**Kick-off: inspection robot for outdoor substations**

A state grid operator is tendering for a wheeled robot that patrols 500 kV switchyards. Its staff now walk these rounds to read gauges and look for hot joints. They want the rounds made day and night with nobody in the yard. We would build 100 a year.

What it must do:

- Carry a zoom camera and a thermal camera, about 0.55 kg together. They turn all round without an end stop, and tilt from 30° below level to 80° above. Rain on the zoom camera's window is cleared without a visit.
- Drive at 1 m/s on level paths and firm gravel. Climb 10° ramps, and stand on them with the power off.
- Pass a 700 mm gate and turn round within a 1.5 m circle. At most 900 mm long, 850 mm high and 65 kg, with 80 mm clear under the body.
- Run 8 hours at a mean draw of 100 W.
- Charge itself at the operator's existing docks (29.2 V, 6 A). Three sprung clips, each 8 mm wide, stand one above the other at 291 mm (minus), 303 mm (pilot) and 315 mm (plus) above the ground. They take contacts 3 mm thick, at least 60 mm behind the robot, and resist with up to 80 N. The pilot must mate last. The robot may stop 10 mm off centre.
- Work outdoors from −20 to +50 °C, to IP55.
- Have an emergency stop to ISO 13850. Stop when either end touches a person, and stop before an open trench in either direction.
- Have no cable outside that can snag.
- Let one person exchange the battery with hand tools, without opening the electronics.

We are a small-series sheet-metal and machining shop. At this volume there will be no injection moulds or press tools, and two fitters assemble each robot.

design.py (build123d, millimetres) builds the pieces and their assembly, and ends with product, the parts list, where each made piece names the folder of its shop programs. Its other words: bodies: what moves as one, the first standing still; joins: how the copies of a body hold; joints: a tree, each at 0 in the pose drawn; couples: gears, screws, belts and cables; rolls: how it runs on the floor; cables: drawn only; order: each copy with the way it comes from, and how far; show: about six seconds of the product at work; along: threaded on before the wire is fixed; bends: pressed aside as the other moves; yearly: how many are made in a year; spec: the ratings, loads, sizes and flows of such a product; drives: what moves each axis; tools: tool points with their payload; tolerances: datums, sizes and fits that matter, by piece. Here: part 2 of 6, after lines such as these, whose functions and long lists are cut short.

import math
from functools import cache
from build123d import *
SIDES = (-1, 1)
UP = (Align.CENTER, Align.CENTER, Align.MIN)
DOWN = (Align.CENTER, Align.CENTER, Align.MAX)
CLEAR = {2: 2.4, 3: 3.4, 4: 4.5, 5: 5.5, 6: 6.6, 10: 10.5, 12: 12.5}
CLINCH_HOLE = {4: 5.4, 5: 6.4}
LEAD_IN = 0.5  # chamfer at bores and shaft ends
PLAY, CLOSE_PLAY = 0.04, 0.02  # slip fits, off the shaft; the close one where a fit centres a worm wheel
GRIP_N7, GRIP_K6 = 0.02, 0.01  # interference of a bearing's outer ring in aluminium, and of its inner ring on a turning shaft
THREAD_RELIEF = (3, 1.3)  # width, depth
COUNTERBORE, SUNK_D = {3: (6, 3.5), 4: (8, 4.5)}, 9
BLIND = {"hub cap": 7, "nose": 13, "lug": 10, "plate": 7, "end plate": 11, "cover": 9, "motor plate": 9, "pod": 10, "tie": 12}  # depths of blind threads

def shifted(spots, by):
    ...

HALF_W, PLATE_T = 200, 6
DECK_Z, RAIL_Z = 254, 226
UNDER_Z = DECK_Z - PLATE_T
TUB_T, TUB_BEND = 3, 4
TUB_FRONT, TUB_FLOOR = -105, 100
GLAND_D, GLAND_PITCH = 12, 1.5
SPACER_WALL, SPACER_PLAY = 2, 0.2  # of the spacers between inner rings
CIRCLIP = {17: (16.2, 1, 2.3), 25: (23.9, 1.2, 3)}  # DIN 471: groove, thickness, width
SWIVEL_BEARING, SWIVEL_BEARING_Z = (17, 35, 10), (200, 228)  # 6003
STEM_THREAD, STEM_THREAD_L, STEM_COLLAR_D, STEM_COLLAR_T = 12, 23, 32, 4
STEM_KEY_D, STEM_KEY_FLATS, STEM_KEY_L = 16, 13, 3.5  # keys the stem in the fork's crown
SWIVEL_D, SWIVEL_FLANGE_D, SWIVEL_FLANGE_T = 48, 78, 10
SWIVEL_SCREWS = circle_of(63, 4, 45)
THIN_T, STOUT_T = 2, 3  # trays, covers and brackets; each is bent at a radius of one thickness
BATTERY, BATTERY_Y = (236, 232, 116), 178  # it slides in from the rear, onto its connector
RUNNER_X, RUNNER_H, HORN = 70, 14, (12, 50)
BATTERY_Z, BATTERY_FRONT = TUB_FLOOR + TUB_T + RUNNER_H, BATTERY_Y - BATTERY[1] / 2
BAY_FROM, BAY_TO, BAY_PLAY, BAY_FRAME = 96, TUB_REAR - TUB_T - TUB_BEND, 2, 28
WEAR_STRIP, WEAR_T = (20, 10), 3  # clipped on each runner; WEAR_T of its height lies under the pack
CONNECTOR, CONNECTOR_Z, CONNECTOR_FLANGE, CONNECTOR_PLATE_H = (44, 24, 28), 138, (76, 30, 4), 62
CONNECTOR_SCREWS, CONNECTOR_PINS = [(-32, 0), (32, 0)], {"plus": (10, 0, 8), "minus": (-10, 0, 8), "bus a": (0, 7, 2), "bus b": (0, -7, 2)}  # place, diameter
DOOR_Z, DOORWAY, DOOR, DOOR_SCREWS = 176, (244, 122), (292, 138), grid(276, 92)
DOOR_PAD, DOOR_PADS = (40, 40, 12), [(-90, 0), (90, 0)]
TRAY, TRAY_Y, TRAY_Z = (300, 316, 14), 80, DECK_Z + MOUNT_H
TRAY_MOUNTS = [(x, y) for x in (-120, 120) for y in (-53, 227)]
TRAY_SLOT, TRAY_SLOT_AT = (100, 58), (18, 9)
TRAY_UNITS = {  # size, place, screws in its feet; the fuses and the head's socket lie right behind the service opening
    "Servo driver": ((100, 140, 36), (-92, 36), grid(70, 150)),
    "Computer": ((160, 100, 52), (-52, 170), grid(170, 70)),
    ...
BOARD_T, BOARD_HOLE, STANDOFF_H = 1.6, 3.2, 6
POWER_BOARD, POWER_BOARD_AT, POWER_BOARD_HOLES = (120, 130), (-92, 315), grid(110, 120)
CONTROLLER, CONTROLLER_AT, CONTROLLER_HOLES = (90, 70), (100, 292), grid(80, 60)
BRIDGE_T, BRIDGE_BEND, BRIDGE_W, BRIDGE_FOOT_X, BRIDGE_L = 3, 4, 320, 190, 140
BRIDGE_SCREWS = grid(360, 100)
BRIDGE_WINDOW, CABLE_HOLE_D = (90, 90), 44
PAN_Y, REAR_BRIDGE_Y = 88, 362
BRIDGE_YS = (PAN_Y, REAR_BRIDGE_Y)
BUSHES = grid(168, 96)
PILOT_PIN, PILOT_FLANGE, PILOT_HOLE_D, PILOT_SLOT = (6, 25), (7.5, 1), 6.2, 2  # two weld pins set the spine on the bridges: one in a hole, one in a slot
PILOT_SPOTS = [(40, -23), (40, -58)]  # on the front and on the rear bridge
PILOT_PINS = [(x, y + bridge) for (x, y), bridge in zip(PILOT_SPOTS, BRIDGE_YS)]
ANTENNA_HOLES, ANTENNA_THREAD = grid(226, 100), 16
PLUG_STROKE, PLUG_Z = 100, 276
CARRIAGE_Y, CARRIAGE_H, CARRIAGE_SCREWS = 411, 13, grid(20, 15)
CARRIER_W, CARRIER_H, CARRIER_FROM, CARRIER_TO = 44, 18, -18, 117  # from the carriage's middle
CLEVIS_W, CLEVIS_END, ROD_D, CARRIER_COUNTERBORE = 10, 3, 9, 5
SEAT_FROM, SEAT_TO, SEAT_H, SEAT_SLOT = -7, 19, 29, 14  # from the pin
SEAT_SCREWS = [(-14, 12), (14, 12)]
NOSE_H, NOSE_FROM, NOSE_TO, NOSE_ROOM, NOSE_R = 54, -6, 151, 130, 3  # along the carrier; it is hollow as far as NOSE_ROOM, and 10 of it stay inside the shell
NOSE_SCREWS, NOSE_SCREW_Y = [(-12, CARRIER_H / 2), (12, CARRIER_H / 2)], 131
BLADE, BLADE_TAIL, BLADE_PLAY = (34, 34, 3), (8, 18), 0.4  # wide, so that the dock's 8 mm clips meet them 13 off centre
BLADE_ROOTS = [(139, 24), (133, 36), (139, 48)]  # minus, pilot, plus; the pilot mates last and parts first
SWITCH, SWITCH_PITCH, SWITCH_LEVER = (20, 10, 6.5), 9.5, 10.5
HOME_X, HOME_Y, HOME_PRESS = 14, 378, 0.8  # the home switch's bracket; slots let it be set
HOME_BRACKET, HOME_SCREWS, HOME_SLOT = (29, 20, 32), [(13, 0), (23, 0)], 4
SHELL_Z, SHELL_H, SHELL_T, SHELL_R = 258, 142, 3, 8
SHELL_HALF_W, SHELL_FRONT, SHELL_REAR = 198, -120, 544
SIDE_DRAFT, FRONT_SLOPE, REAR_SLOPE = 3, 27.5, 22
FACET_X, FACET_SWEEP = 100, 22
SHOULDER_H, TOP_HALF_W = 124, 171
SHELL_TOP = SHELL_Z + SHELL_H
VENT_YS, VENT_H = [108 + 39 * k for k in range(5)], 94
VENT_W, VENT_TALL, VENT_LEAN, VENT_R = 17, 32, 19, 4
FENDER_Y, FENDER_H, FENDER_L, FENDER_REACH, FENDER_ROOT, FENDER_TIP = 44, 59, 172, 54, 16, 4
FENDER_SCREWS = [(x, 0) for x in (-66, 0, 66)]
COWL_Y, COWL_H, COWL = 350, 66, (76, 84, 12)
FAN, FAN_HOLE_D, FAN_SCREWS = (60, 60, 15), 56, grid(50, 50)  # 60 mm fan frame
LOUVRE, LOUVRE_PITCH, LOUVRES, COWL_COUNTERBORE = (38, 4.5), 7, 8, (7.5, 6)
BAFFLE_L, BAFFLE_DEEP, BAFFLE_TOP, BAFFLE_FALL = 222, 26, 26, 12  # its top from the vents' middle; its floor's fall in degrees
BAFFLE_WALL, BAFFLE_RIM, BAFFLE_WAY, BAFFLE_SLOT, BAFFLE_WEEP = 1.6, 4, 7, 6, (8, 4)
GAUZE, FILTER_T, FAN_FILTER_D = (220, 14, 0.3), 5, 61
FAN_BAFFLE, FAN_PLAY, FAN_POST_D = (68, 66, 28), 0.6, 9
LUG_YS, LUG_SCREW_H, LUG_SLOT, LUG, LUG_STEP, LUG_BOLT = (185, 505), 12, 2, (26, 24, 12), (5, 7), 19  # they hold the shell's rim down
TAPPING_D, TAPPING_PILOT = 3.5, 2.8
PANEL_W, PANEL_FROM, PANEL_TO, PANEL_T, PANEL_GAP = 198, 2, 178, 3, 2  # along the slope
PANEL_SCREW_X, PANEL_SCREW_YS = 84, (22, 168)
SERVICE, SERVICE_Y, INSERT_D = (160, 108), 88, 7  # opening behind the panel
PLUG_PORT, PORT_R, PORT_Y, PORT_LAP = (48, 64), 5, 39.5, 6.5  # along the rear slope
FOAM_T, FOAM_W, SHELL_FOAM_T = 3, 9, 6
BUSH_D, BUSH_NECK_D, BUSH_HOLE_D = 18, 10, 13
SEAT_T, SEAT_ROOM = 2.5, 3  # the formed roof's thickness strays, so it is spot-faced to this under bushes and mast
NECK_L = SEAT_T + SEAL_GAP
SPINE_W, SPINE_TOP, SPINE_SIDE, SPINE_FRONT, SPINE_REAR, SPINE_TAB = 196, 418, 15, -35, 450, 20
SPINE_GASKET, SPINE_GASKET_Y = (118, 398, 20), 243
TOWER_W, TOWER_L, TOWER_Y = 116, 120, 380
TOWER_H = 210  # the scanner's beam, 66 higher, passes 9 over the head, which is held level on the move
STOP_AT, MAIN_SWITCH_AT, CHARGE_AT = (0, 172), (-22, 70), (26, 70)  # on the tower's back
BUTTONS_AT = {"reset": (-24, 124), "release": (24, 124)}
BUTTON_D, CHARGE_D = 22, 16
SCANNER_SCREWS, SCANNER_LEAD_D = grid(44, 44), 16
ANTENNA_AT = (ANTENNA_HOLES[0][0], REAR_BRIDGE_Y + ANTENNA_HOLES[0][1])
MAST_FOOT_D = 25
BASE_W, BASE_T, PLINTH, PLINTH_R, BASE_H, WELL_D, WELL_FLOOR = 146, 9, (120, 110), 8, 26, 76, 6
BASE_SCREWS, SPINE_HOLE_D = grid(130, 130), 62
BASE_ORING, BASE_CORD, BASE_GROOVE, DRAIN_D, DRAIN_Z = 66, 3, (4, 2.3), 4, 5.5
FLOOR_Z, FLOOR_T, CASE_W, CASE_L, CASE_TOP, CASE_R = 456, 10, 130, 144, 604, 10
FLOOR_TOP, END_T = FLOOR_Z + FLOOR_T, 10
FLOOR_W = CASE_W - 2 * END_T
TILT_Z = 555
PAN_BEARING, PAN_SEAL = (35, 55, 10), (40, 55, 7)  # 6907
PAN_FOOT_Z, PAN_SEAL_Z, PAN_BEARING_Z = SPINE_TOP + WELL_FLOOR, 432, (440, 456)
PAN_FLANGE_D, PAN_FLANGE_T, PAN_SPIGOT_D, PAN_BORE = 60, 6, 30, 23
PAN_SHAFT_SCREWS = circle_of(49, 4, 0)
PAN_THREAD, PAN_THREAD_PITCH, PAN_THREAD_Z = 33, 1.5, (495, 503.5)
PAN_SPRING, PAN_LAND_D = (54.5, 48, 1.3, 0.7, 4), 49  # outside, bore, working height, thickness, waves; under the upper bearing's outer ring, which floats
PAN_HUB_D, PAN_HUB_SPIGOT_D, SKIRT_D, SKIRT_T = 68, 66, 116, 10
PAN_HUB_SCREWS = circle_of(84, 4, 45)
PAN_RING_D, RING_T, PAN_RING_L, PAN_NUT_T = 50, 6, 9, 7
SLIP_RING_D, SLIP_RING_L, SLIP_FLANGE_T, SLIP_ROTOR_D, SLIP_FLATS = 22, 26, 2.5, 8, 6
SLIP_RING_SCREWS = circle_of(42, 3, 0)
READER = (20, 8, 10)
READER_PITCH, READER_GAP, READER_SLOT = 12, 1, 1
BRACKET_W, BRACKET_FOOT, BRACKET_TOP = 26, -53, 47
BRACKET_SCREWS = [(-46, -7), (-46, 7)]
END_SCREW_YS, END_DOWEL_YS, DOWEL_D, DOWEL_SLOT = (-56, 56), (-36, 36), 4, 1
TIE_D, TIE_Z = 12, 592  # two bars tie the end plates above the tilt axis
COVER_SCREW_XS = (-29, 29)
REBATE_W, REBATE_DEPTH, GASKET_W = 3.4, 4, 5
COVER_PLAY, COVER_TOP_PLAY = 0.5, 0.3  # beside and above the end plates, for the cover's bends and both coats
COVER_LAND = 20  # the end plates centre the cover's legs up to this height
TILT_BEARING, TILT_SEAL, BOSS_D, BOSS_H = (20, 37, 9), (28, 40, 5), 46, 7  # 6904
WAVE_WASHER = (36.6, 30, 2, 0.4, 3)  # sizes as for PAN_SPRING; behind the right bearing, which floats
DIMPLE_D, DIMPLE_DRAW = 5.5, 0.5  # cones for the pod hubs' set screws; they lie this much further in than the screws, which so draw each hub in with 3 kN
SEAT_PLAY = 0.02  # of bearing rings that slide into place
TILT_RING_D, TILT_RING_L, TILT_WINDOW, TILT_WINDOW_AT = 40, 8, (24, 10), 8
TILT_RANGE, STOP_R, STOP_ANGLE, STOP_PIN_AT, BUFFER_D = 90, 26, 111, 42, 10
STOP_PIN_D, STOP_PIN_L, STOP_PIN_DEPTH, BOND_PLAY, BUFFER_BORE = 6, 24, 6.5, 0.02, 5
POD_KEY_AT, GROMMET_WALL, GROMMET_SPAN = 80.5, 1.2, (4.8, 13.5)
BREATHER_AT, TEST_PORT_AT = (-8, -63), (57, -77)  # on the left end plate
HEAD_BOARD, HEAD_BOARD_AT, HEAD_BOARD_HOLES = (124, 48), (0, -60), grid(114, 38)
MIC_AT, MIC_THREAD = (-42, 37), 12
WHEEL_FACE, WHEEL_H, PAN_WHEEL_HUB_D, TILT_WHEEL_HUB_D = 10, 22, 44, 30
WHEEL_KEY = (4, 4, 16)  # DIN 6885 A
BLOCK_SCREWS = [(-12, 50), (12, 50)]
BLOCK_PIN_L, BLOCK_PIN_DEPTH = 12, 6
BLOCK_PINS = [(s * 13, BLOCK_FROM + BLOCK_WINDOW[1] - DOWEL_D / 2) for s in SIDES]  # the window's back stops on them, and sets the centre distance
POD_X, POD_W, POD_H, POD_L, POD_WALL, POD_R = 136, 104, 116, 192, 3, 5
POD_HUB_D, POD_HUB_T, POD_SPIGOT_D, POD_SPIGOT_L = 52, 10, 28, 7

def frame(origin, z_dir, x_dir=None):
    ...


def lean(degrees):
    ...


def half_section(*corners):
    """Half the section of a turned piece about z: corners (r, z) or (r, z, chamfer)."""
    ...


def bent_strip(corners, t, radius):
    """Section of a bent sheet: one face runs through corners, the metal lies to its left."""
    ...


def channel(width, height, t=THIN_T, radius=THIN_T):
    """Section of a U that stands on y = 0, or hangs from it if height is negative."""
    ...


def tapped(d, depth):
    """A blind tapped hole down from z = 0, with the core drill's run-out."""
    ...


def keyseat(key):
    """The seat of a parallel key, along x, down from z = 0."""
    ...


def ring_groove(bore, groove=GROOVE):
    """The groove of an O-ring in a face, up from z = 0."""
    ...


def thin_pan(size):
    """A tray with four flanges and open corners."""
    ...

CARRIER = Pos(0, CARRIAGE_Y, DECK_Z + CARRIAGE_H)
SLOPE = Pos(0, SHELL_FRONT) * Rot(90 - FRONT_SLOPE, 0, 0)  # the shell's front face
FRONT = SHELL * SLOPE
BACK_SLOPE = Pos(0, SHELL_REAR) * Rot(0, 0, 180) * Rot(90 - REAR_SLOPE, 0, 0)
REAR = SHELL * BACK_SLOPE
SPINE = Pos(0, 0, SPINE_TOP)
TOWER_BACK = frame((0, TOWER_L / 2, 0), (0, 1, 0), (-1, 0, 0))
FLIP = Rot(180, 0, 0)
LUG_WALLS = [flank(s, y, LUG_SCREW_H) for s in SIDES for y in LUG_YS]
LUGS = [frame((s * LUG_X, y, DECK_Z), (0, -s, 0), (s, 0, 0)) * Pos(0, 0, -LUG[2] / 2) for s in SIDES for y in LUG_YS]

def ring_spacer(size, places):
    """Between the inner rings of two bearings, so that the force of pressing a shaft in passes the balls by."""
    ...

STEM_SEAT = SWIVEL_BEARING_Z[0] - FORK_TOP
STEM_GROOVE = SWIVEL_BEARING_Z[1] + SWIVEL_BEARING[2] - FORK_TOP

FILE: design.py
def make_caster_stem():
    r, thread, groove, wide = (SWIVEL_BEARING[0] + GRIP_K6) / 2, STEM_THREAD / 2, CIRCLIP[17][0] / 2, CIRCLIP[17][1] + 0.1
    relief, neck = -STEM_KEY_L - THREAD_RELIEF[0], thread - THREAD_RELIEF[1]
    with BuildPart() as stem:
        revolve(half_section(
            (0, -STEM_THREAD_L), (thread, -STEM_THREAD_L, 1), (thread, relief), (neck, relief), (neck, -STEM_KEY_L),
            (STEM_KEY_D / 2, -STEM_KEY_L), (STEM_KEY_D / 2, 0), (STEM_COLLAR_D / 2, 0, LEAD_IN),
            (STEM_COLLAR_D / 2, STEM_COLLAR_T, LEAD_IN), (r + 2.5, STEM_COLLAR_T), (r + 2.5, STEM_SEAT), (r, STEM_SEAT),
            (r, STEM_GROOVE), (groove, STEM_GROOVE), (groove, STEM_GROOVE + wide), (r, STEM_GROOVE + wide),
            (r, STEM_GROOVE + 4, LEAD_IN), (0, STEM_GROOVE + 4)), Axis.Z)
        with Locations(*[(0, s * (STEM_KEY_FLATS + STEM_KEY_D) / 2) for s in SIDES]):
            Box(STEM_KEY_D, STEM_KEY_D, STEM_KEY_L, align=DOWN, mode=Mode.SUBTRACT)
    return stem.part


def make_stem_spacer():
    return ring_spacer(SWIVEL_BEARING, SWIVEL_BEARING_Z)


def make_swivel_housing():
    seat, top = (SWIVEL_BEARING[1] - GRIP_N7) / 2, UNDER_Z - SWIVEL_BEARING_Z[0]
    lower, upper, flange = SWIVEL_BEARING[2], SWIVEL_BEARING_Z[1] - SWIVEL_BEARING_Z[0], top - SWIVEL_FLANGE_T
    with BuildPart() as housing:
        revolve(half_section(
            (seat, 0, LEAD_IN), (SWIVEL_D / 2, 0, 1), (SWIVEL_D / 2, flange), (SWIVEL_FLANGE_D / 2, flange, LEAD_IN),
            (SWIVEL_FLANGE_D / 2, top, LEAD_IN), (seat, top, LEAD_IN), (seat, upper), (seat - 2, upper), (seat - 2, lower), (seat, lower)), Axis.Z)
        with Locations(*SWIVEL_SCREWS):
            Hole(6 / 2, top)
    return housing.part


# ======== Battery, trays and bridges
RUNNER_L = BAY_TO - BATTERY_FRONT


def make_battery_runner():
    """The pack slides on its wear strip, up to the horn. The origin lies on the tub's floor, under the pack's front."""
    high = RUNNER_H - WEAR_T
    with BuildPart() as runner:
        with BuildSketch() as flat:
            Polygon((-HORN[0], 0), (RUNNER_L, 0), (RUNNER_L, high), (0, high), (0, HORN[1]), (-HORN[0], HORN[1]), align=None)
            fillet(flat.vertices().group_by(Axis.Y)[-1], 2)
        extrude(amount=PLATE_T)
    return runner.part


def make_connector_plate():
    """The origin lies in the connector's middle, on the face toward the pack."""
    with BuildPart() as plate:
        with BuildSketch():
            with Locations((0, TUB_FLOOR + TUB_T - CONNECTOR_Z)):
                RectangleRounded(2 * RUNNER_X + 2 * PLATE_T, CONNECTOR_PLATE_H, 2, align=(Align.CENTER, Align.MIN))
            RectangleRounded(CONNECTOR[0] + 3, CONNECTOR[1] + 3, 4, mode=Mode.SUBTRACT)
            with Locations(*CONNECTOR_SCREWS):
                Circle(4 / 2, mode=Mode.SUBTRACT)
        extrude(amount=-PLATE_T)
    return plate.part


BAY = (BATTERY[0] + 2 * (BAY_PLAY + THIN_T), BAY_TO - BAY_FROM, RUNNER_H + BATTERY[2] + BAY_PLAY + THIN_T)


def make_battery_bay():
    """Its pads hold the pack at both sides and from above. The origin lies in the middle of its top."""
    wide, long, high = BAY
    with BuildPart() as bay:
        extrude(Plane.XZ * channel(wide, -high), amount=long / 2, both=True)
        with BuildSketch():
            RectangleRounded(wide - 2 * BAY_FRAME, long - 2 * BAY_FRAME, 15)
        extrude(amount=-THIN_T, mode=Mode.SUBTRACT)
        with BuildSketch(Plane.YZ):
            with Locations((0, -high / 2)):
                RectangleRounded(long - 2 * BAY_FRAME, high - 2 * BAY_FRAME, 15)
        extrude(amount=wide, both=True, mode=Mode.SUBTRACT)
    return bay.part


def make_battery_door():
    with BuildPart() as door:
        with BuildSketch():
            RectangleRounded(*DOOR, 8)
            with Locations(*DOOR_SCREWS):
                Circle(CLEAR[4] / 2, mode=Mode.SUBTRACT)
        extrude(amount=PLATE_T)
    return door.part


def make_door_gasket():
    wide = (DOOR[1] - DOORWAY[1]) / 2
    with BuildPart() as gasket:
        with BuildSketch():
            RectangleRounded(DOORWAY[0] + 2 * wide, DOOR[1], 4 + wide)
            RectangleRounded(*DOORWAY, 4, mode=Mode.SUBTRACT)
        extrude(amount=FOAM_T)
    return gasket.part


def make_battery_pad():
    """On the door; it presses the pack against the horns."""
    with BuildPart() as pad:
        with BuildSketch():
            RectangleRounded(*DOOR_PAD[:2], 3)
        extrude(amount=DOOR_PAD[2])
    return pad.part


UNIT_SCREWS = [p for _, at, screws in TRAY_UNITS.values() for p in shifted(screws, at)]


def make_electronics_tray():
    with BuildPart() as tray:
        add(thin_pan(TRAY))
        with BuildSketch():
            with Locations((0, -TRAY_Y)):
                with Locations(TRAY_SLOT_AT):
                    RectangleRounded(*TRAY_SLOT, 8)
                for spots, d in ((TRAY_MOUNTS, CLEAR[4]), (UNIT_SCREWS, CLINCH_HOLE[4])):
                    with Locations(*spots):
                        Circle(d / 2)
        extrude(amount=THIN_T, mode=Mode.SUBTRACT)
    return tray.part


BRIDGE_H = SHELL_TOP - SHELL_T - DECK_Z


def make_bridge():
    leg = BRIDGE_W / 2
    hat = [(BRIDGE_FOOT_X, BRIDGE_T), (leg, BRIDGE_T), (leg, BRIDGE_H), (-leg, BRIDGE_H), (-leg, BRIDGE_T), (-BRIDGE_FOOT_X, BRIDGE_T)]
    with BuildPart() as bridge:
        extrude(Plane.XZ * bent_strip(hat, BRIDGE_T, BRIDGE_BEND), amount=BRIDGE_L / 2, both=True)
        with BuildSketch():
            Circle(CABLE_HOLE_D / 2)
            for spots, d in ((BRIDGE_SCREWS, CLEAR[5] + 1), (BUSHES, CLINCH_HOLE[5]), (ANTENNA_HOLES, ANTENNA_THREAD + 0.5)):
                with Locations(*spots):
                    Circle(d / 2)
            with PolarLocations(0, 2):  # so that it fits either way round
                with Locations(PILOT_SPOTS[0]):
                    Circle(PILOT_HOLE_D / 2)
                with Locations(PILOT_SPOTS[1]):
                    SlotCenterToCenter(PILOT_SLOT, PILOT_HOLE_D, 90)
        extrude(amount=BRIDGE_H, mode=Mode.SUBTRACT)
        with BuildSketch(Plane.YZ):
            with Locations((0, BRIDGE_H / 2)):
                RectangleRounded(*BRIDGE_WINDOW, 15)
        extrude(amount=BRIDGE_W, both=True, mode=Mode.SUBTRACT)
    return bridge.part


def bare_board(size, holes):
    with BuildPart() as board:
        with BuildSketch():
            RectangleRounded(*size, 2)
            with Locations(*holes):
                Circle(BOARD_HOLE / 2, mode=Mode.SUBTRACT)
        extrude(amount=BOARD_T)
    return board.part


def make_power_board():
    return bare_board(POWER_BOARD, POWER_BOARD_HOLES)


def make_controller_board():
    return bare_board(CONTROLLER, CONTROLLER_HOLES)


def make_head_board():
    return bare_board(HEAD_BOARD, HEAD_BOARD_HOLES)


# ======== Charging plug
def make_rod_seat():
    """The origin lies on the deck, under the push rod's pin."""
    pin = PLUG_Z - DECK_Z
    with BuildPart() as seat:
        with BuildSketch():
            with Locations((0, (SEAT_FROM + SEAT_TO) / 2)):
                RectangleRounded(CARRIER_W, SEAT_TO - SEAT_FROM, 2)
            with Locations(*SEAT_SCREWS):
                Circle(CLEAR[4] / 2, mode=Mode.SUBTRACT)
        extrude(amount=SEAT_H)
        with Locations((0, 0, SEAT_H)):
            Box(CLEVIS_W, 2 * CARRIER_W, SEAT_SLOT, align=DOWN, mode=Mode.SUBTRACT)
        for s, d in ((1, CLEAR[4]), (-1, 4)):  # clear in one cheek, tapped in the other
            with Locations(frame((0, 0, pin), (s, 0, 0))):
                Cylinder(d / 2, CARRIER_W, align=UP, mode=Mode.SUBTRACT)
    return seat.part


CARRIER_PIN_Z = PLUG_Z - DECK_Z - CARRIAGE_H
SWITCH_HOLES = [(s * SWITCH_PITCH / 2, 0) for s in SIDES]
CARRIER_END = frame((0, CARRIER_TO, 0), (0, 1, 0), (-1, 0, 0))
BLADES = [Pos(0, y, z - BLADE[2] / 2) for y, z in BLADE_ROOTS]


def make_contact_carrier():
    with BuildPart() as carrier:
        with BuildSketch():
            with Locations((0, (CARRIER_FROM + CARRIER_TO) / 2)):
                RectangleRounded(CARRIER_W, CARRIER_TO - CARRIER_FROM, 2)
            with Locations((0, CARRIER_FROM)):
                SlotCenterToCenter(2 * (CLEVIS_END - CARRIER_FROM), CLEVIS_W, 90, mode=Mode.SUBTRACT)
        extrude(amount=CARRIER_H)
        with Locations((0, 0, CARRIER_H)):
            with Locations(*CARRIAGE_SCREWS):
                CounterBoreHole(CLEAR[3] / 2, COUNTERBORE[3][0] / 2, CARRIER_COUNTERBORE)
        for s, d in ((1, CLEAR[4]), (-1, 4)):
            with Locations(frame((0, 0, CARRIER_PIN_Z), (s, 0, 0))):
                Cylinder(d / 2, CARRIER_W, align=UP, mode=Mode.SUBTRACT)
        with Locations(CARRIER_END), Locations(*NOSE_SCREWS):
            add(tapped(4, BLIND["nose"]), mode=Mode.SUBTRACT)
    return carrier.part


def port_outline(more=0):
    with BuildSketch() as outline:
        with Locations((0, PORT_Y)):
            RectangleRounded(PLUG_PORT[0] + 2 * more, PLUG_PORT[1] + 2 * more, PORT_R + more)
    return outline.sketch


def make_plug_nose():
    """Like a drawer: its sleeve fills the shell's port while it is out, and its flange shuts on the port's gasket. The origin is the carrier's."""
    sleeve_h = NOSE_H - CARRIER_H
    with BuildPart() as nose:
        with BuildSketch(Plane.XZ.offset(-NOSE_TO)):
            RectangleRounded(CARRIER_W, NOSE_H, NOSE_R, align=(Align.CENTER, Align.MIN))
        extrude(amount=NOSE_TO - NOSE_FROM)
        chamfer(nose.faces().sort_by(Axis.Y)[-1].edges(), 1)
        with Locations((0, CARRIER_TO)):  # it lies on the carrier, and butts on its end
            Box(2 * CARRIER_W, CARRIER_TO - NOSE_FROM, CARRIER_H, align=(Align.CENTER, Align.MAX, Align.MIN), mode=Mode.SUBTRACT)
        extrude(CARRIER.inverse() * REAR * Pos(0, 0, PANEL_GAP) * port_outline(PORT_LAP), amount=STOUT_T)
        with BuildSketch(Plane.XZ.offset(-NOSE_ROOM)):
            with Locations((0, CARRIER_H + sleeve_h / 2)):
                RectangleRounded(CARRIER_W - 2 * THIN_T, sleeve_h - 2 * THIN_T, NOSE_R - THIN_T)
        extrude(amount=NOSE_ROOM - NOSE_FROM, mode=Mode.SUBTRACT)
        with Locations(*[(0, y, z) for y, z in BLADE_ROOTS]):
            Box(BLADE[0] + BLADE_PLAY, BLADE[1], BLADE[2] + BLADE_PLAY, align=(Align.CENTER, Align.MIN, Align.CENTER), mode=Mode.SUBTRACT)
            Box(BLADE_TAIL[0] + BLADE_PLAY, BLADE_TAIL[1], BLADE[2] + BLADE_PLAY, align=(Align.CENTER, Align.MAX, Align.CENTER), mode=Mode.SUBTRACT)
        with Locations(CARRIER_END * Pos(0, 0, NOSE_TO - CARRIER_TO)), Locations(*NOSE_SCREWS):
            CounterBoreHole(CLEAR[4] / 2, COUNTERBORE[4][0] / 2, NOSE_TO - NOSE_SCREW_Y, NOSE_TO - CARRIER_TO)
    return nose.part


HOME_SWITCH_AT = frame((0, CARRIAGE_Y + CARRIER_FROM + HOME_PRESS - SWITCH_LEVER - HOME_Y, PLUG_Z - DECK_Z), (1, 0, 0), (0, 0, -1))


def make_home_switch_bracket():
    """The origin lies on the deck, under the face that carries the switch."""
    foot, wide, high = HOME_BRACKET
    with BuildPart() as bracket:
        extrude(Plane.XZ * bent_strip([(-STOUT_T, high), (-STOUT_T, 0), (foot, 0)], STOUT_T, STOUT_T), amount=wide / 2, both=True)
        with BuildSketch():
            with Locations(*HOME_SCREWS):
                SlotCenterToCenter(HOME_SLOT, CLEAR[3], 90)
        extrude(amount=STOUT_T, mode=Mode.SUBTRACT)
        with Locations(HOME_SWITCH_AT), Locations(*SWITCH_HOLES):
            Hole(2 / 2, STOUT_T + 1)
    return bracket.part


def make_contact_blade():
    """Its shoulders take the dock's push, and its lead is soldered to the tail. The origin lies between the shoulders."""
    with BuildPart() as blade:
        with BuildSketch() as flat:
            Rectangle(*BLADE[:2], align=(Align.CENTER, Align.MIN))
            chamfer(flat.vertices().group_by(Axis.Y)[-1], 3)  # lead-in for the dock's clips
            Rectangle(*BLADE_TAIL, align=(Align.CENTER, Align.MAX))
        extrude(amount=BLADE[2])
    return blade.part


# ======== Shell
@cache
def shell_body(inset=0, below=0):
    """The shell's outer shape, or the room inside it if inset is its wall; it runs on by below under its edge."""
    draft, sweep = lean(SIDE_DRAFT), lean(FACET_SWEEP)
    shoulder = SHELL_HALF_W - SHOULDER_H * draft
    facets = [((0, 0, SHELL_H), (0, 0, 1)), ((0, SHELL_FRONT, 0), (0, -1, lean(FRONT_SLOPE))), ((0, SHELL_REAR, 0), (0, 1, lean(REAR_SLOPE)))]
    for s in SIDES:
        facets += [((s * SHELL_HALF_W, 0, 0), (s, 0, draft)),
                   ((s * TOP_HALF_W, 0, SHELL_H), (s * (SHELL_H - SHOULDER_H), 0, shoulder - TOP_HALF_W)),
                   ((s * FACET_X, SHELL_FRONT, 0), (s * sweep, -1, lean(FRONT_SLOPE)))]
    with BuildPart() as body:
        with Locations((0, 0, -below)):
            Box(3 * SHELL_HALF_W, 3 * SHELL_REAR, 2 * SHELL_H, align=UP)
        for origin, normal in facets:
            split(bisect_by=Plane(origin, z_dir=normal).offset(-inset), keep=Keep.BOTTOM)
        fillet(body.edges().filter_by(lambda e: e.center().Z > 1 - below), SHELL_R - inset)
    return body.part


def vent_outline(y):
    """A slanted vent in the side view, about its place along the shell."""
    with BuildSketch() as vent:
        Polygon(*[(y + i * VENT_W / 2 + j * VENT_LEAN / 2, VENT_H + j * VENT_TALL / 2) for i, j in ((-1, -1), (1, -1), (1, 1), (-1, 1))], align=None)
        fillet(vent.vertices(), VENT_R)
    return vent.sketch


SHELL_BUSHES = [p for y in BRIDGE_YS for p in shifted(BUSHES, (0, y))]
SHELL_TOP_HOLES = [(SHELL_BUSHES, BUSH_HOLE_D), ([(0, y) for y in BRIDGE_YS], CABLE_HOLE_D + 10), ([ANTENNA_AT], ANTENNA_THREAD + 5), (PILOT_PINS, PILOT_PIN[0] + 4)]
SHELL_SEATS = [(SHELL_BUSHES, BUSH_D + SEAT_ROOM), ([ANTENNA_AT], MAST_FOOT_D + SEAT_ROOM)]
SHELL_SIDE_HOLES = [([*shifted(FENDER_SCREWS, (FENDER_Y, FENDER_H)), *shifted(FAN_SCREWS, (COWL_Y, COWL_H))], CLEAR[4]), ([(COWL_Y, COWL_H)], FAN_HOLE_D)]
PANEL_INSERTS = [(s * PANEL_SCREW_X, PANEL_SCREW_YS[0]) for s in SIDES]


@cache
def make_shell():
    with BuildPart() as shell:
        add(shell_body())
        add(shell_body(SHELL_T, 5), mode=Mode.SUBTRACT)
        with BuildSketch(Plane.XY.offset(SHELL_H)):
            for spots, d in SHELL_TOP_HOLES:
                with Locations(*spots):
                    Circle(d / 2)
        extrude(amount=-2 * SHELL_T, mode=Mode.SUBTRACT)
        for spots, d in SHELL_SEATS:
            with Locations((0, 0, SHELL_H)), Locations(*spots):
                Hole(d / 2, SHELL_T - SEAT_T)
        with BuildSketch(Plane.YZ):
            add([vent_outline(y) for y in VENT_YS])
            for spots, d in SHELL_SIDE_HOLES:
                with Locations(*spots):
                    Circle(d / 2)
            with Locations(*[(y, LUG_SCREW_H) for y in LUG_YS]):  # slots, as the shell grows more than the deck in the sun
                SlotCenterToCenter(LUG_SLOT, CLEAR[4])
        extrude(amount=HALF_W, both=True, mode=Mode.SUBTRACT)
        with BuildSketch(Plane(SLOPE)):
            with Locations((0, SERVICE_Y)):
                RectangleRounded(*SERVICE, 10)
            with Locations(*PANEL_INSERTS):
                Circle(INSERT_D / 2)
        extrude(amount=2 * SHELL_T, both=True, mode=Mode.SUBTRACT)
        extrude(BACK_SLOPE * port_outline(), amount=2 * SHELL_T, both=True, mode=Mode.SUBTRACT)
    return shell.part


LUG_SCREW = LUGS[-1].inverse() * LUG_WALLS[-1] * Pos(0, 0, -SHELL_T)
LUG_TOP = frame((-LUG_BOLT, LUG[1], LUG[2] / 2), (0, 1, 0))


def lug_blank():
    """It stands on the deck, and reaches over the gasket to the shell's wall at x = 0."""
    def wall(high):
        return (SHELL_Z - DECK_Z + LUG_SCREW_H - high) * lean(SIDE_DRAFT), high

    with BuildPart() as blank:
        with BuildSketch():
            Polygon((-LUG[0], 0), (-LUG_STEP[0], 0), (-LUG_STEP[0], LUG_STEP[1]), wall(LUG_STEP[1]), wall(LUG[1]), (-LUG[0], LUG[1]), align=None)
        extrude(amount=LUG[2])
    return blank.part


def make_shell_lug():
    with BuildPart() as lug:
        add(lug_blank())
        with Locations(LUG_TOP):
            Hole(CLEAR[5] / 2)
        with Locations(LUG_SCREW):
            add(tapped(4, BLIND["lug"]), mode=Mode.SUBTRACT)
    return lug.part


def shell_plan(inset):
    """The shell's outline on the deck."""
    half, front, rear = SHELL_HALF_W - inset, SHELL_FRONT + inset, SHELL_REAR - inset
    facet = FACET_X - inset * lean(FACET_SWEEP / 2)
    corner = front + (half - facet) * lean(FACET_SWEEP)
    with BuildSketch() as plan:
        Polygon((-facet, front), (facet, front), (half, corner), (half, rear), (-half, rear), (-half, corner), align=None)
        fillet(plan.vertices(), max(SHELL_R - inset, 2))
    return plan.sketch


def make_shell_gasket():
    with BuildPart() as gasket:
        with BuildSketch():
            add(shell_plan(0))
            add(shell_plan(FOAM_W - 2), mode=Mode.SUBTRACT)
        extrude(amount=SHELL_FOAM_T)
    return gasket.part


def fender_section(inset=0):
    root, tip, droop, reach = FENDER_ROOT / 2 - inset, FENDER_TIP / 2 - inset, 5, FENDER_REACH
    share = 0.75 if inset else 1
    with BuildSketch() as wedge:
        Polygon((-root, 0), (root, 0), *[(s * (root + share * (tip - root)) - share * droop, share * reach) for s in (1, -1)], align=None)
        fillet(wedge.vertices().group_by(Axis.Y)[-1], 1.5 - inset / 2)
    return Plane.YZ * wedge.sketch


def make_fender():
    pitch = FENDER_SCREWS[2][0]
    with BuildPart() as fender:
        extrude(fender_section(), amount=FENDER_L / 2, both=True)
        for s in SIDES:  # hollow between the screws
            extrude(Pos(s * pitch / 2, 0) * fender_section(THIN_T), amount=pitch / 2 - 4.5, both=True, mode=Mode.SUBTRACT)
        with Locations(*FENDER_SCREWS):
            Hole(TAPPING_PILOT / 2, 15)
    return fender.part


def make_cowl():
    """Its louvres fall outward at 45 degrees and overlap, so that no jet finds a straight way in. It comes off from outside, with the filter."""
    wide, high = LOUVRE
    fall = COWL[2] - FILTER_T
    with BuildPart() as cowl:
        with BuildSketch() as outline:
            Rectangle(*COWL[:2])
            fillet(outline.vertices().group_by(Axis.Y)[-1], 6)
            fillet(outline.vertices().group_by(Axis.Y)[0], 18)
        extrude(amount=COWL[2])
        fillet(cowl.edges().group_by(Axis.Z)[-1], 2)
        Cylinder(FAN_FILTER_D / 2, FILTER_T, align=UP, mode=Mode.SUBTRACT)
        with BuildSketch(Plane.YZ):
            with Locations((-high, FILTER_T)), GridLocations(LOUVRE_PITCH, 0, LOUVRES, 1):
                Polygon((0, 0), (-fall, fall), (high - fall, fall), (high, 0), align=None)
        extrude(amount=wide / 2, both=True, mode=Mode.SUBTRACT)
        with Locations((0, 0, COWL[2])), Locations(*FAN_SCREWS):
            CounterBoreHole(TAPPING_D / 2 + 0.3, COWL_COUNTERBORE[0] / 2, COWL_COUNTERBORE[1])
    return cowl.part


def make_fan_baffle():
    """A trough that holds the fan or the speaker: air passes over its upper edge, and spray runs back out through the cowl."""
    wide, high, deep = FAN_BAFFLE
    with BuildPart() as baffle:
        Box(wide, high, deep, align=DOWN)
        with Locations((0, -(FAN[1] + FAN_PLAY) / 2)):
            Box(FAN[0] + FAN_PLAY, high, deep - THIN_T, align=(Align.CENTER, Align.MIN, Align.MAX), mode=Mode.SUBTRACT)
        with Locations((0, 0, -FAN[2])), Locations(*FAN_SCREWS):
            Cylinder(FAN_POST_D / 2, deep - FAN[2], align=DOWN)
            Hole(TAPPING_PILOT / 2, deep - FAN[2] - THIN_T)
    return baffle.part


def make_vent_baffle():
    """A labyrinth behind the vents: air leaves through three turns, while a jet meets a wall, and spray that passes it must fall, and climb again.

    The floor falls to the vents' sills. The weeps lie at the ends, where no jet reaches them. The origin lies on the shell's inner face, level with the vents' middle.
    """
    sill, fall, room = -VENT_TALL / 2, lean(BAFFLE_FALL), BAFFLE_L - 2 * BAFFLE_RIM
    roof, back = BAFFLE_TOP - BAFFLE_WALL, BAFFLE_DEEP - BAFFLE_WALL
    weir, curtain = BAFFLE_WAY, 2 * BAFFLE_WAY + BAFFLE_WALL  # how deep the two walls stand
    across = Plane((0, 0, 0), x_dir=(0, 0, -1), z_dir=(1, 0, 0))  # x into the shell, y up
    with BuildPart() as baffle:
        with BuildSketch(across):
            Polygon((0, sill - BAFFLE_RIM), (BAFFLE_DEEP, sill + BAFFLE_DEEP * fall - BAFFLE_WALL), (BAFFLE_DEEP, BAFFLE_TOP), (0, BAFFLE_TOP), align=None)
        extrude(amount=BAFFLE_L / 2, both=True)
        with BuildSketch(across):
            Polygon((0, sill), (back, sill + back * fall), (back, BAFFLE_TOP), (curtain + BAFFLE_WALL, BAFFLE_TOP), (curtain + BAFFLE_WALL, roof),
                    (BAFFLE_WALL, roof), (BAFFLE_WALL, BAFFLE_TOP - BAFFLE_RIM), (0, BAFFLE_TOP - BAFFLE_RIM), align=None)
            with Locations((weir, roof - BAFFLE_SLOT)):
                Rectangle(BAFFLE_WALL, 2 * VENT_TALL, align=(Align.MIN, Align.MAX), mode=Mode.SUBTRACT)
            with Locations((curtain, sill + curtain * fall + BAFFLE_SLOT)):
                Rectangle(BAFFLE_WALL, 2 * VENT_TALL, align=(Align.MIN, Align.MIN), mode=Mode.SUBTRACT)
        extrude(amount=room / 2, both=True, mode=Mode.SUBTRACT)
        with Locations(*[Pos(s * (room - BAFFLE_WEEP[0]) / 2, sill) * Rot(BAFFLE_FALL, 0, 0) for s in SIDES]):
            Box(*BAFFLE_WEEP, curtain - 2, align=(Align.CENTER, Align.MIN, Align.MAX), mode=Mode.SUBTRACT)
    return baffle.part


def make_front_panel():
    with BuildPart() as panel:
        with BuildSketch():
            with Locations((0, (PANEL_FROM + PANEL_TO) / 2)):
                RectangleRounded(PANEL_W, PANEL_TO - PANEL_FROM, 2)
            with Locations(*[(s * PANEL_SCREW_X, y) for s in SIDES for y in PANEL_SCREW_YS]):
                Circle(CLEAR[4] / 2, mode=Mode.SUBTRACT)
        extrude(amount=PANEL_T)
    return panel.part


def make_panel_gasket():
    with BuildPart() as gasket:
        with BuildSketch():
            RectangleRounded(SERVICE[0] + 2 * FOAM_W, SERVICE[1] + 2 * FOAM_W, 10 + FOAM_W)
            RectangleRounded(*SERVICE, 10, mode=Mode.SUBTRACT)
        extrude(amount=FOAM_T)
    return gasket.part


def make_port_gasket():
    """The nose's flange shuts on it, and its inner edge wipes the sleeve."""
    slope = math.radians(REAR_SLOPE)
    foot = (DECK_Z + CARRIAGE_H - SHELL_Z - FOAM_T / 2 * math.sin(slope)) / math.cos(slope)
    with BuildPart() as gasket:
        with BuildSketch():
            add(port_outline(PORT_LAP))
            with Locations((0, foot)):
                RectangleRounded(CARRIER_W, NOSE_H / math.cos(slope), NOSE_R - 1, align=(Align.CENTER, Align.MIN), mode=Mode.SUBTRACT)
        extrude(amount=FOAM_T)
    return gasket.part


def make_spine_gasket():
    """It keeps the rain from the cable ways between shell and spine."""
    wide, long, t = SPINE_GASKET
    with BuildPart() as gasket:
        with BuildSketch():
            RectangleRounded(wide, long, 2 * FOAM_W)
            RectangleRounded(wide - 2 * FOAM_W, long - 2 * FOAM_W, FOAM_W, mode=Mode.SUBTRACT)
        extrude(amount=t)
    return gasket.part


BUSH_H = SPINE_TOP - STOUT_T - (SHELL_TOP - SHELL_T)


def make_shell_bush():
    """Its neck bears on the bridge, and its shoulder holds the shell by a rubber washer, so that the spine is clamped on metal alone."""
    bore = CLEAR[5] / 2
    with BuildPart() as bush:
        revolve(half_section((bore, 0), (BUSH_NECK_D / 2, 0, 0.3), (BUSH_NECK_D / 2, NECK_L), (BUSH_D / 2, NECK_L),
                             (BUSH_D / 2, BUSH_H, LEAD_IN), (bore, BUSH_H)), Axis.Z)
    return bush.part


TAB = SPINE.inverse() * FRONT * Pos(0, 0, PANEL_GAP)  # the outer face of the spine's tab
TAB_NUTS = [(s * PANEL_SCREW_X, PANEL_SCREW_YS[1]) for s in SIDES]


def make_spine():
    slope = math.radians(FRONT_SLOPE)
    knee = TAB.position.Y - TAB.position.Z * lean(FRONT_SLOPE)
    tab = [(SPINE_FRONT + 1, 0), (knee, 0), (knee - SPINE_TAB * math.sin(slope), -SPINE_TAB * math.cos(slope))]
    with BuildPart() as spine:
        extrude(Plane.XZ.offset(-SPINE_FRONT) * channel(SPINE_W, -SPINE_SIDE, STOUT_T, STOUT_T), amount=SPINE_REAR - SPINE_FRONT, dir=(0, 1, 0))
        extrude(Plane.YZ * bent_strip(tab, STOUT_T, STOUT_T), amount=SPINE_W / 2 - 2 * STOUT_T, both=True)
        with BuildSketch():
            with Locations((0, PAN_Y)):
                Circle(SPINE_HOLE_D / 2)
                with Locations(*BASE_SCREWS):
                    Circle(CLINCH_HOLE[5] / 2)
            with Locations((0, TOWER_Y)):
                RectangleRounded(TOWER_W - 20, TOWER_L - 20, 8)
            with Locations(*SHELL_BUSHES):
                Circle(CLEAR[5] / 2 + 0.25)
        extrude(amount=-STOUT_T, mode=Mode.SUBTRACT)
        with Locations(TAB), Locations(*TAB_NUTS):
            Hole(CLINCH_HOLE[4] / 2, STOUT_T + 1)
    return spine.part


def make_tower_wall():
    with BuildPart() as wall:
        extrude(Pos(0, -TOWER_L / 2) * channel(TOWER_W, TOWER_L), amount=TOWER_H, dir=(0, 0, 1))
        fillet(wall.edges().filter_by(Axis.X).group_by(Axis.Y)[-1].group_by(Axis.Z)[-1], 2 * THIN_T)
    return wall.part

def make_tower_back():
    section = bent_strip([(TOWER_L / 2, 0), (TOWER_L / 2, TOWER_H), (THIN_T - TOWER_L / 2, TOWER_H)], THIN_T, THIN_T)
    with BuildPart() as back:
        extrude(Plane.YZ * section, amount=TOWER_W / 2 - THIN_T, both=True)
        fillet(back.edges().filter_by(Axis.Z).group_by(Axis.Y)[0], THIN_T)
        with BuildSketch(Plane(TOWER_BACK)):
            with Locations(STOP_AT, MAIN_SWITCH_AT, *BUTTONS_AT.values()):  # IEC 60947-5-1, 22.3 hole
                Circle(BUTTON_D / 2 + 0.15)
            with Locations(CHARGE_AT):
                Circle(CHARGE_D / 2 + 0.15)
        extrude(amount=-THIN_T, mode=Mode.SUBTRACT)
        with BuildSketch(Plane.XY.offset(TOWER_H)):
            Circle(SCANNER_LEAD_D / 2)
            with Locations(*SCANNER_SCREWS):
                Circle(CLEAR[3] / 2)
        extrude(amount=-THIN_T, mode=Mode.SUBTRACT)
    return back.part


# ======== Pan stage
DRAIN, DRAIN_L = frame((0, BASE_W / 2, DRAIN_Z), (0, 1, 0)), (BASE_W - WELL_D) / 2 + 2  # from the well to the rear


def make_head_base():
    with BuildPart() as base:
        with BuildSketch():
            RectangleRounded(BASE_W, BASE_W, 6)
            with Locations(*BASE_SCREWS):
                Circle(CLEAR[5] / 2, mode=Mode.SUBTRACT)
        extrude(amount=BASE_T)
        with BuildSketch():
            RectangleRounded(*PLINTH, PLINTH_R)
        extrude(amount=BASE_H)
        revolve(half_section((0, 0), (PAN_SPIGOT_D / 2, 0), (PAN_SPIGOT_D / 2, WELL_FLOOR, LEAD_IN), (WELL_D / 2, WELL_FLOOR), (WELL_D / 2, BASE_H), (0, BASE_H)),
                Axis.Z, mode=Mode.SUBTRACT)
        with Locations(*PAN_SHAFT_SCREWS):
            Hole(CLEAR[4] / 2)
        add(ring_groove(BASE_ORING, BASE_GROOVE), mode=Mode.SUBTRACT)
        with Locations(DRAIN):
            Hole(DRAIN_D / 2, DRAIN_L)
            with Locations((0, 0, -DRAIN_L)):  # the drill's point
                Cone(0, DRAIN_D / 2, DRAIN_D / 2 * lean(31), align=DOWN, mode=Mode.SUBTRACT)
    return base.part


PAN_KEY = frame((PAN_BEARING[0] / 2, 0, FLOOR_TOP + WHEEL_H / 2 - PAN_FOOT_Z), (1, 0, 0), (0, 0, 1))


def make_pan_shaft():
    bore, spigot, seat, thread = PAN_BORE / 2, (PAN_SPIGOT_D - PLAY) / 2, PAN_BEARING[0] / 2, PAN_THREAD / 2
    shoulder, step, neck, top = (z - PAN_FOOT_Z for z in (PAN_BEARING_Z[0], FLOOR_TOP, *PAN_THREAD_Z))
    relief = thread - THREAD_RELIEF[1]
    with BuildPart() as shaft:
        revolve(half_section(
            (bore, 1 - WELL_FLOOR, LEAD_IN), (spigot, 1 - WELL_FLOOR, LEAD_IN), (spigot, 0), (PAN_FLANGE_D / 2, 0, LEAD_IN),
            (PAN_FLANGE_D / 2, PAN_FLANGE_T, LEAD_IN), (PAN_SEAL[0] / 2, PAN_FLANGE_T), (PAN_SEAL[0] / 2, shoulder, LEAD_IN), (seat, shoulder),
            (seat, step), (seat - CLOSE_PLAY / 2, step + 1), (seat - CLOSE_PLAY / 2, neck, LEAD_IN), (relief, neck), (relief, neck + THREAD_RELIEF[0]),
            (thread, neck + THREAD_RELIEF[0]), (thread, top, 1), (bore, top, LEAD_IN)), Axis.Z)
        with Locations(*PAN_SHAFT_SCREWS):
            Hole(4 / 2, PAN_FLANGE_T)
        with Locations(PAN_KEY):
            add(keyseat(WHEEL_KEY), mode=Mode.SUBTRACT)
    return shaft.part


PAN_LAND = (PAN_BEARING_Z[0] + PAN_BEARING[2] - FLOOR_Z, PAN_BEARING_Z[1] - PAN_SPRING[2] - FLOOR_Z)
PAN_SEATS = (PAN_BEARING[1] - GRIP_N7, PAN_BEARING[1] + SEAT_PLAY)  # lower, upper


def make_pan_hub():
    """The lower bearing is pressed against its land; the upper one slides, and a wave spring preloads the pair. The origin lies on the face that carries the housing's floor."""
    (tight, loose), (lower, upper) = (d / 2 for d in PAN_SEATS), PAN_LAND
    land, spigot, low = PAN_LAND_D / 2, (PAN_HUB_SPIGOT_D - CLOSE_PLAY) / 2, PAN_SEAL_Z - FLOOR_Z
    with BuildPart() as hub:
        revolve(half_section(
            (tight, low, LEAD_IN), (PAN_HUB_D / 2, low, LEAD_IN), (PAN_HUB_D / 2, -SKIRT_T), (SKIRT_D / 2, -SKIRT_T, LEAD_IN),
            (SKIRT_D / 2, 0, LEAD_IN), (spigot, 0), (spigot, FLOOR_T - LEAD_IN, LEAD_IN), (loose, FLOOR_T - LEAD_IN, LEAD_IN),
            (loose, upper), (land, upper), (land, lower), (tight, lower)), Axis.Z)
        with Locations(*PAN_HUB_SCREWS):
            Hole(4 / 2)
    return hub.part


PAN_SPACER_L = PAN_BEARING_Z[1] - PAN_BEARING_Z[0] - PAN_BEARING[2]


def make_pan_spacer():
    """Between the inner rings, so that the nut's force passes the balls by."""
    with BuildPart() as spacer:
        Cylinder(PAN_SEAL[0] / 2, PAN_SPACER_L, align=UP)
        Hole((PAN_BEARING[0] + SPACER_PLAY) / 2)
    return spacer.part


def make_pan_nut():
    with BuildPart() as nut:
        revolve(half_section((PAN_THREAD / 2, 0, LEAD_IN), (PAN_RING_D / 2, 0, LEAD_IN), (PAN_RING_D / 2, PAN_NUT_T, LEAD_IN), (PAN_THREAD / 2, PAN_NUT_T, LEAD_IN)), Axis.Z)
        with Locations(*SLIP_RING_SCREWS):  # they also take the pin spanner
            Hole(3 / 2, PAN_NUT_T)
    return nut.part


def floor_edge(spots, axis):
    """Frames on two opposite edges of the housing's floor, z outward."""
    half = {"x": FLOOR_W / 2, "y": CASE_L / 2}[axis]
    return [frame((s * half, p, FLOOR_T / 2), (s, 0, 0)) if axis == "x" else frame((p, s * half, FLOOR_T / 2), (0, s, 0)) for s in SIDES for p in spots]


DOWEL_DEPTH = 8


def make_head_floor():
    with BuildPart() as floor:
        Box(FLOOR_W, CASE_L, FLOOR_T, align=UP)
        with Locations(FLIP):
            CounterSinkHole(PAN_HUB_SPIGOT_D / 2, PAN_HUB_SPIGOT_D / 2 + LEAD_IN, counter_sink_angle=90)
        with Locations((0, 0, FLOOR_T)):
            with Locations(*PAN_HUB_SCREWS):
                CounterBoreHole(CLEAR[4] / 2, COUNTERBORE[4][0] / 2, COUNTERBORE[4][1])
            with Locations(*BLOCK_SCREWS):
                add(tapped(4, BLIND["plate"]), mode=Mode.SUBTRACT)
            with Locations(*BLOCK_PINS):
                Hole(DOWEL_D / 2, BLOCK_PIN_DEPTH + 0.5)
            with Locations(*BRACKET_SCREWS):
                add(tapped(3, BLIND["plate"]), mode=Mode.SUBTRACT)
        with Locations(*floor_edge(END_SCREW_YS, "x")):
            add(tapped(4, BLIND["end plate"]), mode=Mode.SUBTRACT)
        with Locations(*floor_edge(COVER_SCREW_XS, "y")):
            add(tapped(4, BLIND["cover"]), mode=Mode.SUBTRACT)
        with Locations(*floor_edge(END_DOWEL_YS, "x")):
            Hole(DOWEL_D / 2, DOWEL_DEPTH)
    return floor.part


BRACKET_X = -PAN_RING_D / 2 - READER_GAP - READER[1]  # the face that carries the reader
PAN_READER_Z = WHEEL_H + PAN_RING_L - RING_T / 2  # the ring's middle
READER_HOLES = [(s * READER_PITCH / 2, 0) for s in SIDES]
PAN_READER = frame((BRACKET_X, 0, PAN_READER_Z), (-1, 0, 0), (0, 1, 0))


def make_slip_ring_bracket():
    """It turns the slip ring's rotor by a slot, and carries the pan encoder's reader."""
    reach = SLIP_ROTOR_D
    section = bent_strip([(BRACKET_FOOT, 0), (BRACKET_X, 0), (BRACKET_X, BRACKET_TOP - THIN_T), (reach, BRACKET_TOP - THIN_T)], THIN_T, THIN_T)
    with BuildPart() as bracket:
        extrude(Plane.XZ * section, amount=BRACKET_W / 2, both=True)
        with BuildSketch():
            with Locations(*BRACKET_SCREWS):
                Circle(CLEAR[3] / 2)
            SlotOverall(SLIP_ROTOR_D + 2, SLIP_FLATS + 0.5)
        extrude(amount=BRACKET_TOP, mode=Mode.SUBTRACT)
        with BuildSketch(Plane(PAN_READER)), Locations(*READER_HOLES):  # to line the reader up with its ring
            SlotCenterToCenter(READER_SLOT, CLEAR[3], 90)
        extrude(amount=THIN_T, mode=Mode.SUBTRACT)
    return bracket.part


# ======== Tilt stage
FLOOR_MID = FLOOR_Z + FLOOR_T / 2 - TILT_Z
END_SCREWS = [(y, FLOOR_MID) for y in END_SCREW_YS]
END_DOWELS = [(y, FLOOR_MID) for y in END_DOWEL_YS]
TIE_SCREWS = [(y, TIE_Z - TILT_Z) for y in END_SCREW_YS]
TILT_BLOCK_SCREWS, TILT_BLOCK_PINS = ([(y, x) for x, y in spots] for spots in (BLOCK_SCREWS, BLOCK_PINS))
TILT_SEATS = [(TILT_BEARING[1] - GRIP_N7, TILT_BEARING[2]), (TILT_BEARING[1] + SEAT_PLAY, TILT_BEARING[2] + WAVE_WASHER[2])]  # left, right: diameter, depth
TILT_LIP_D = 31
STOP_PINS = [(s * STOP_R * math.sin(math.radians(STOP_ANGLE)), STOP_R * math.cos(math.radians(STOP_ANGLE))) for s in SIDES]
TILT_READER_AT = (0, -TILT_RING_D / 2 - READER_GAP - READER[1] / 2)
RIGHT_PLATE_TAPS = [*shifted(READER_HOLES, TILT_READER_AT), *shifted(HEAD_BOARD_HOLES, HEAD_BOARD_AT)]


def case_outline(inset=0):
    """The housing seen along the tilt axis, about that axis."""
    with BuildSketch() as outline:
        with Locations((0, FLOOR_Z - TILT_Z)):
            Rectangle(CASE_L - 2 * inset, CASE_TOP - FLOOR_Z - inset, align=(Align.CENTER, Align.MIN))
        fillet(outline.vertices().group_by(Axis.Y)[-1], CASE_R - inset)
    return outline.sketch


def plate_rim():
    """As wide as the floor at its foot, where the cover's legs give; it tapers to clear the cover's stiff bends, and so leads the cover in."""
    foot, top = FLOOR_Z - TILT_Z, CASE_TOP - TILT_Z - COVER_TOP_PLAY
    side = [(CASE_L / 2, foot), (CASE_L / 2, foot + COVER_LAND), (CASE_L / 2 - COVER_PLAY, top)]
    with BuildSketch() as rim:
        Polygon(*side, *[(-x, y) for x, y in side[::-1]], align=None)
        fillet(rim.vertices().group_by(Axis.Y)[-1], CASE_R - COVER_PLAY)
    return rim.sketch


def end_plate(seat_d, depth):
    """What both end plates share; z = 0 is the inner face."""
    seat, lip, seal, top = seat_d / 2, TILT_LIP_D / 2, TILT_SEAL[1] / 2, END_T + BOSS_H
    with BuildPart() as plate:
        extrude(case_outline(REBATE_W), amount=REBATE_DEPTH)
        extrude(Pos(0, 0, REBATE_DEPTH) * plate_rim(), amount=END_T - REBATE_DEPTH)
        Cylinder(BOSS_D / 2, top, align=UP)
        revolve(half_section(
            (0, 0), (seat + LEAD_IN, 0), (seat, LEAD_IN), (seat, depth), (lip, depth), (lip, top - TILT_SEAL[2]),
            (seal, top - TILT_SEAL[2]), (seal, top - LEAD_IN), (seal + LEAD_IN, top), (0, top)), Axis.Z, mode=Mode.SUBTRACT)
        for spots, d in ((END_SCREWS, CLEAR[4]), (TIE_SCREWS, CLEAR[5])):
            with Locations(*spots):
                Hole(d / 2)
        with BuildSketch():  # one dowel locates, the other only clocks
            with Locations(END_DOWELS[0]):
                Circle(DOWEL_D / 2)
            with Locations(END_DOWELS[1]):
                SlotCenterToCenter(DOWEL_SLOT, DOWEL_D)
        extrude(amount=END_T, mode=Mode.SUBTRACT)
    return plate.part


def make_left_end_plate():
    with BuildPart() as plate:
        add(end_plate(*TILT_SEATS[0]))
        with Locations(*[Pos(*p) * FLIP for p in TILT_BLOCK_SCREWS]):
            add(tapped(4, BLIND["plate"]), mode=Mode.SUBTRACT)
        with Locations(*TILT_BLOCK_PINS):
            Hole(DOWEL_D / 2, BLOCK_PIN_DEPTH + 0.5)
        with Locations(BREATHER_AT):
            Hole(GLAND_D / 2)
        with Locations(TEST_PORT_AT):  # for the leak test
            Hole(6 / 2)
    return plate.part


def make_right_end_plate():
    with BuildPart() as plate:
        add(end_plate(*TILT_SEATS[1]))
        with Locations(*[Pos(*p) * FLIP for p in RIGHT_PLATE_TAPS]):
            add(tapped(3, BLIND["plate"]), mode=Mode.SUBTRACT)
        with Locations(*STOP_PINS):
            Hole(STOP_PIN_D / 2, STOP_PIN_DEPTH + 0.5)
    return plate.part


def make_tie_bar():
    """As long as the floor is wide; with it, floor and end plates make a closed frame."""
    with BuildPart() as bar:
        revolve(half_section((0, 0), (TIE_D / 2, 0, LEAD_IN), (TIE_D / 2, FLOOR_W, LEAD_IN), (0, FLOOR_W)), Axis.Z)
        with Locations(Pos(0, 0, FLOOR_W), FLIP):
            add(tapped(5, BLIND["tie"]), mode=Mode.SUBTRACT)
    return bar.part


def make_cover_gasket():
    with BuildPart() as gasket:
        with BuildSketch():
            add(case_outline((REBATE_W - GASKET_W) / 2))
            add(case_outline((REBATE_W + GASKET_W) / 2), mode=Mode.SUBTRACT)
        extrude(amount=REBATE_DEPTH)
    return gasket.part


def make_head_cover():
    """The origin lies on the pan axis, level with the cover's lower edges."""
    high = CASE_TOP + THIN_T - FLOOR_Z
    with BuildPart() as cover:
        extrude(Plane.YZ * Pos(0, high) * channel(CASE_L + 2 * THIN_T, -high, THIN_T, CASE_R), amount=CASE_W / 2, both=True)
        with Locations(*floor_edge(COVER_SCREW_XS, "y")):
            Hole(CLEAR[4] / 2, THIN_T + 1)
        with Locations((*MIC_AT, high)):
            Hole(CLEAR[MIC_THREAD] / 2, THIN_T + 1)
    return cover.part


TILT_MID = (WHEEL_H - FLOOR_W / 2, FLOOR_W / 2 - TILT_RING_L)
TILT_KEY = frame((-TILT_BEARING[0] / 2, 0, (WHEEL_H - FLOOR_W) / 2), (-1, 0, 0), (0, 0, 1))
POD_KEYS = [frame((0, TILT_BEARING[0] / 2, s * POD_KEY_AT), (0, 1, 0), (0, 0, 1)) for s in SIDES]
DIMPLE_AT = POD_X - POD_W / 2 - POD_HUB_T / 2 - DIMPLE_DRAW
DIMPLES = {side: [frame((side * TILT_BEARING[0] / 2, 0, s * DIMPLE_AT), (side, 0, 0)) for s in SIDES] for side in SIDES}
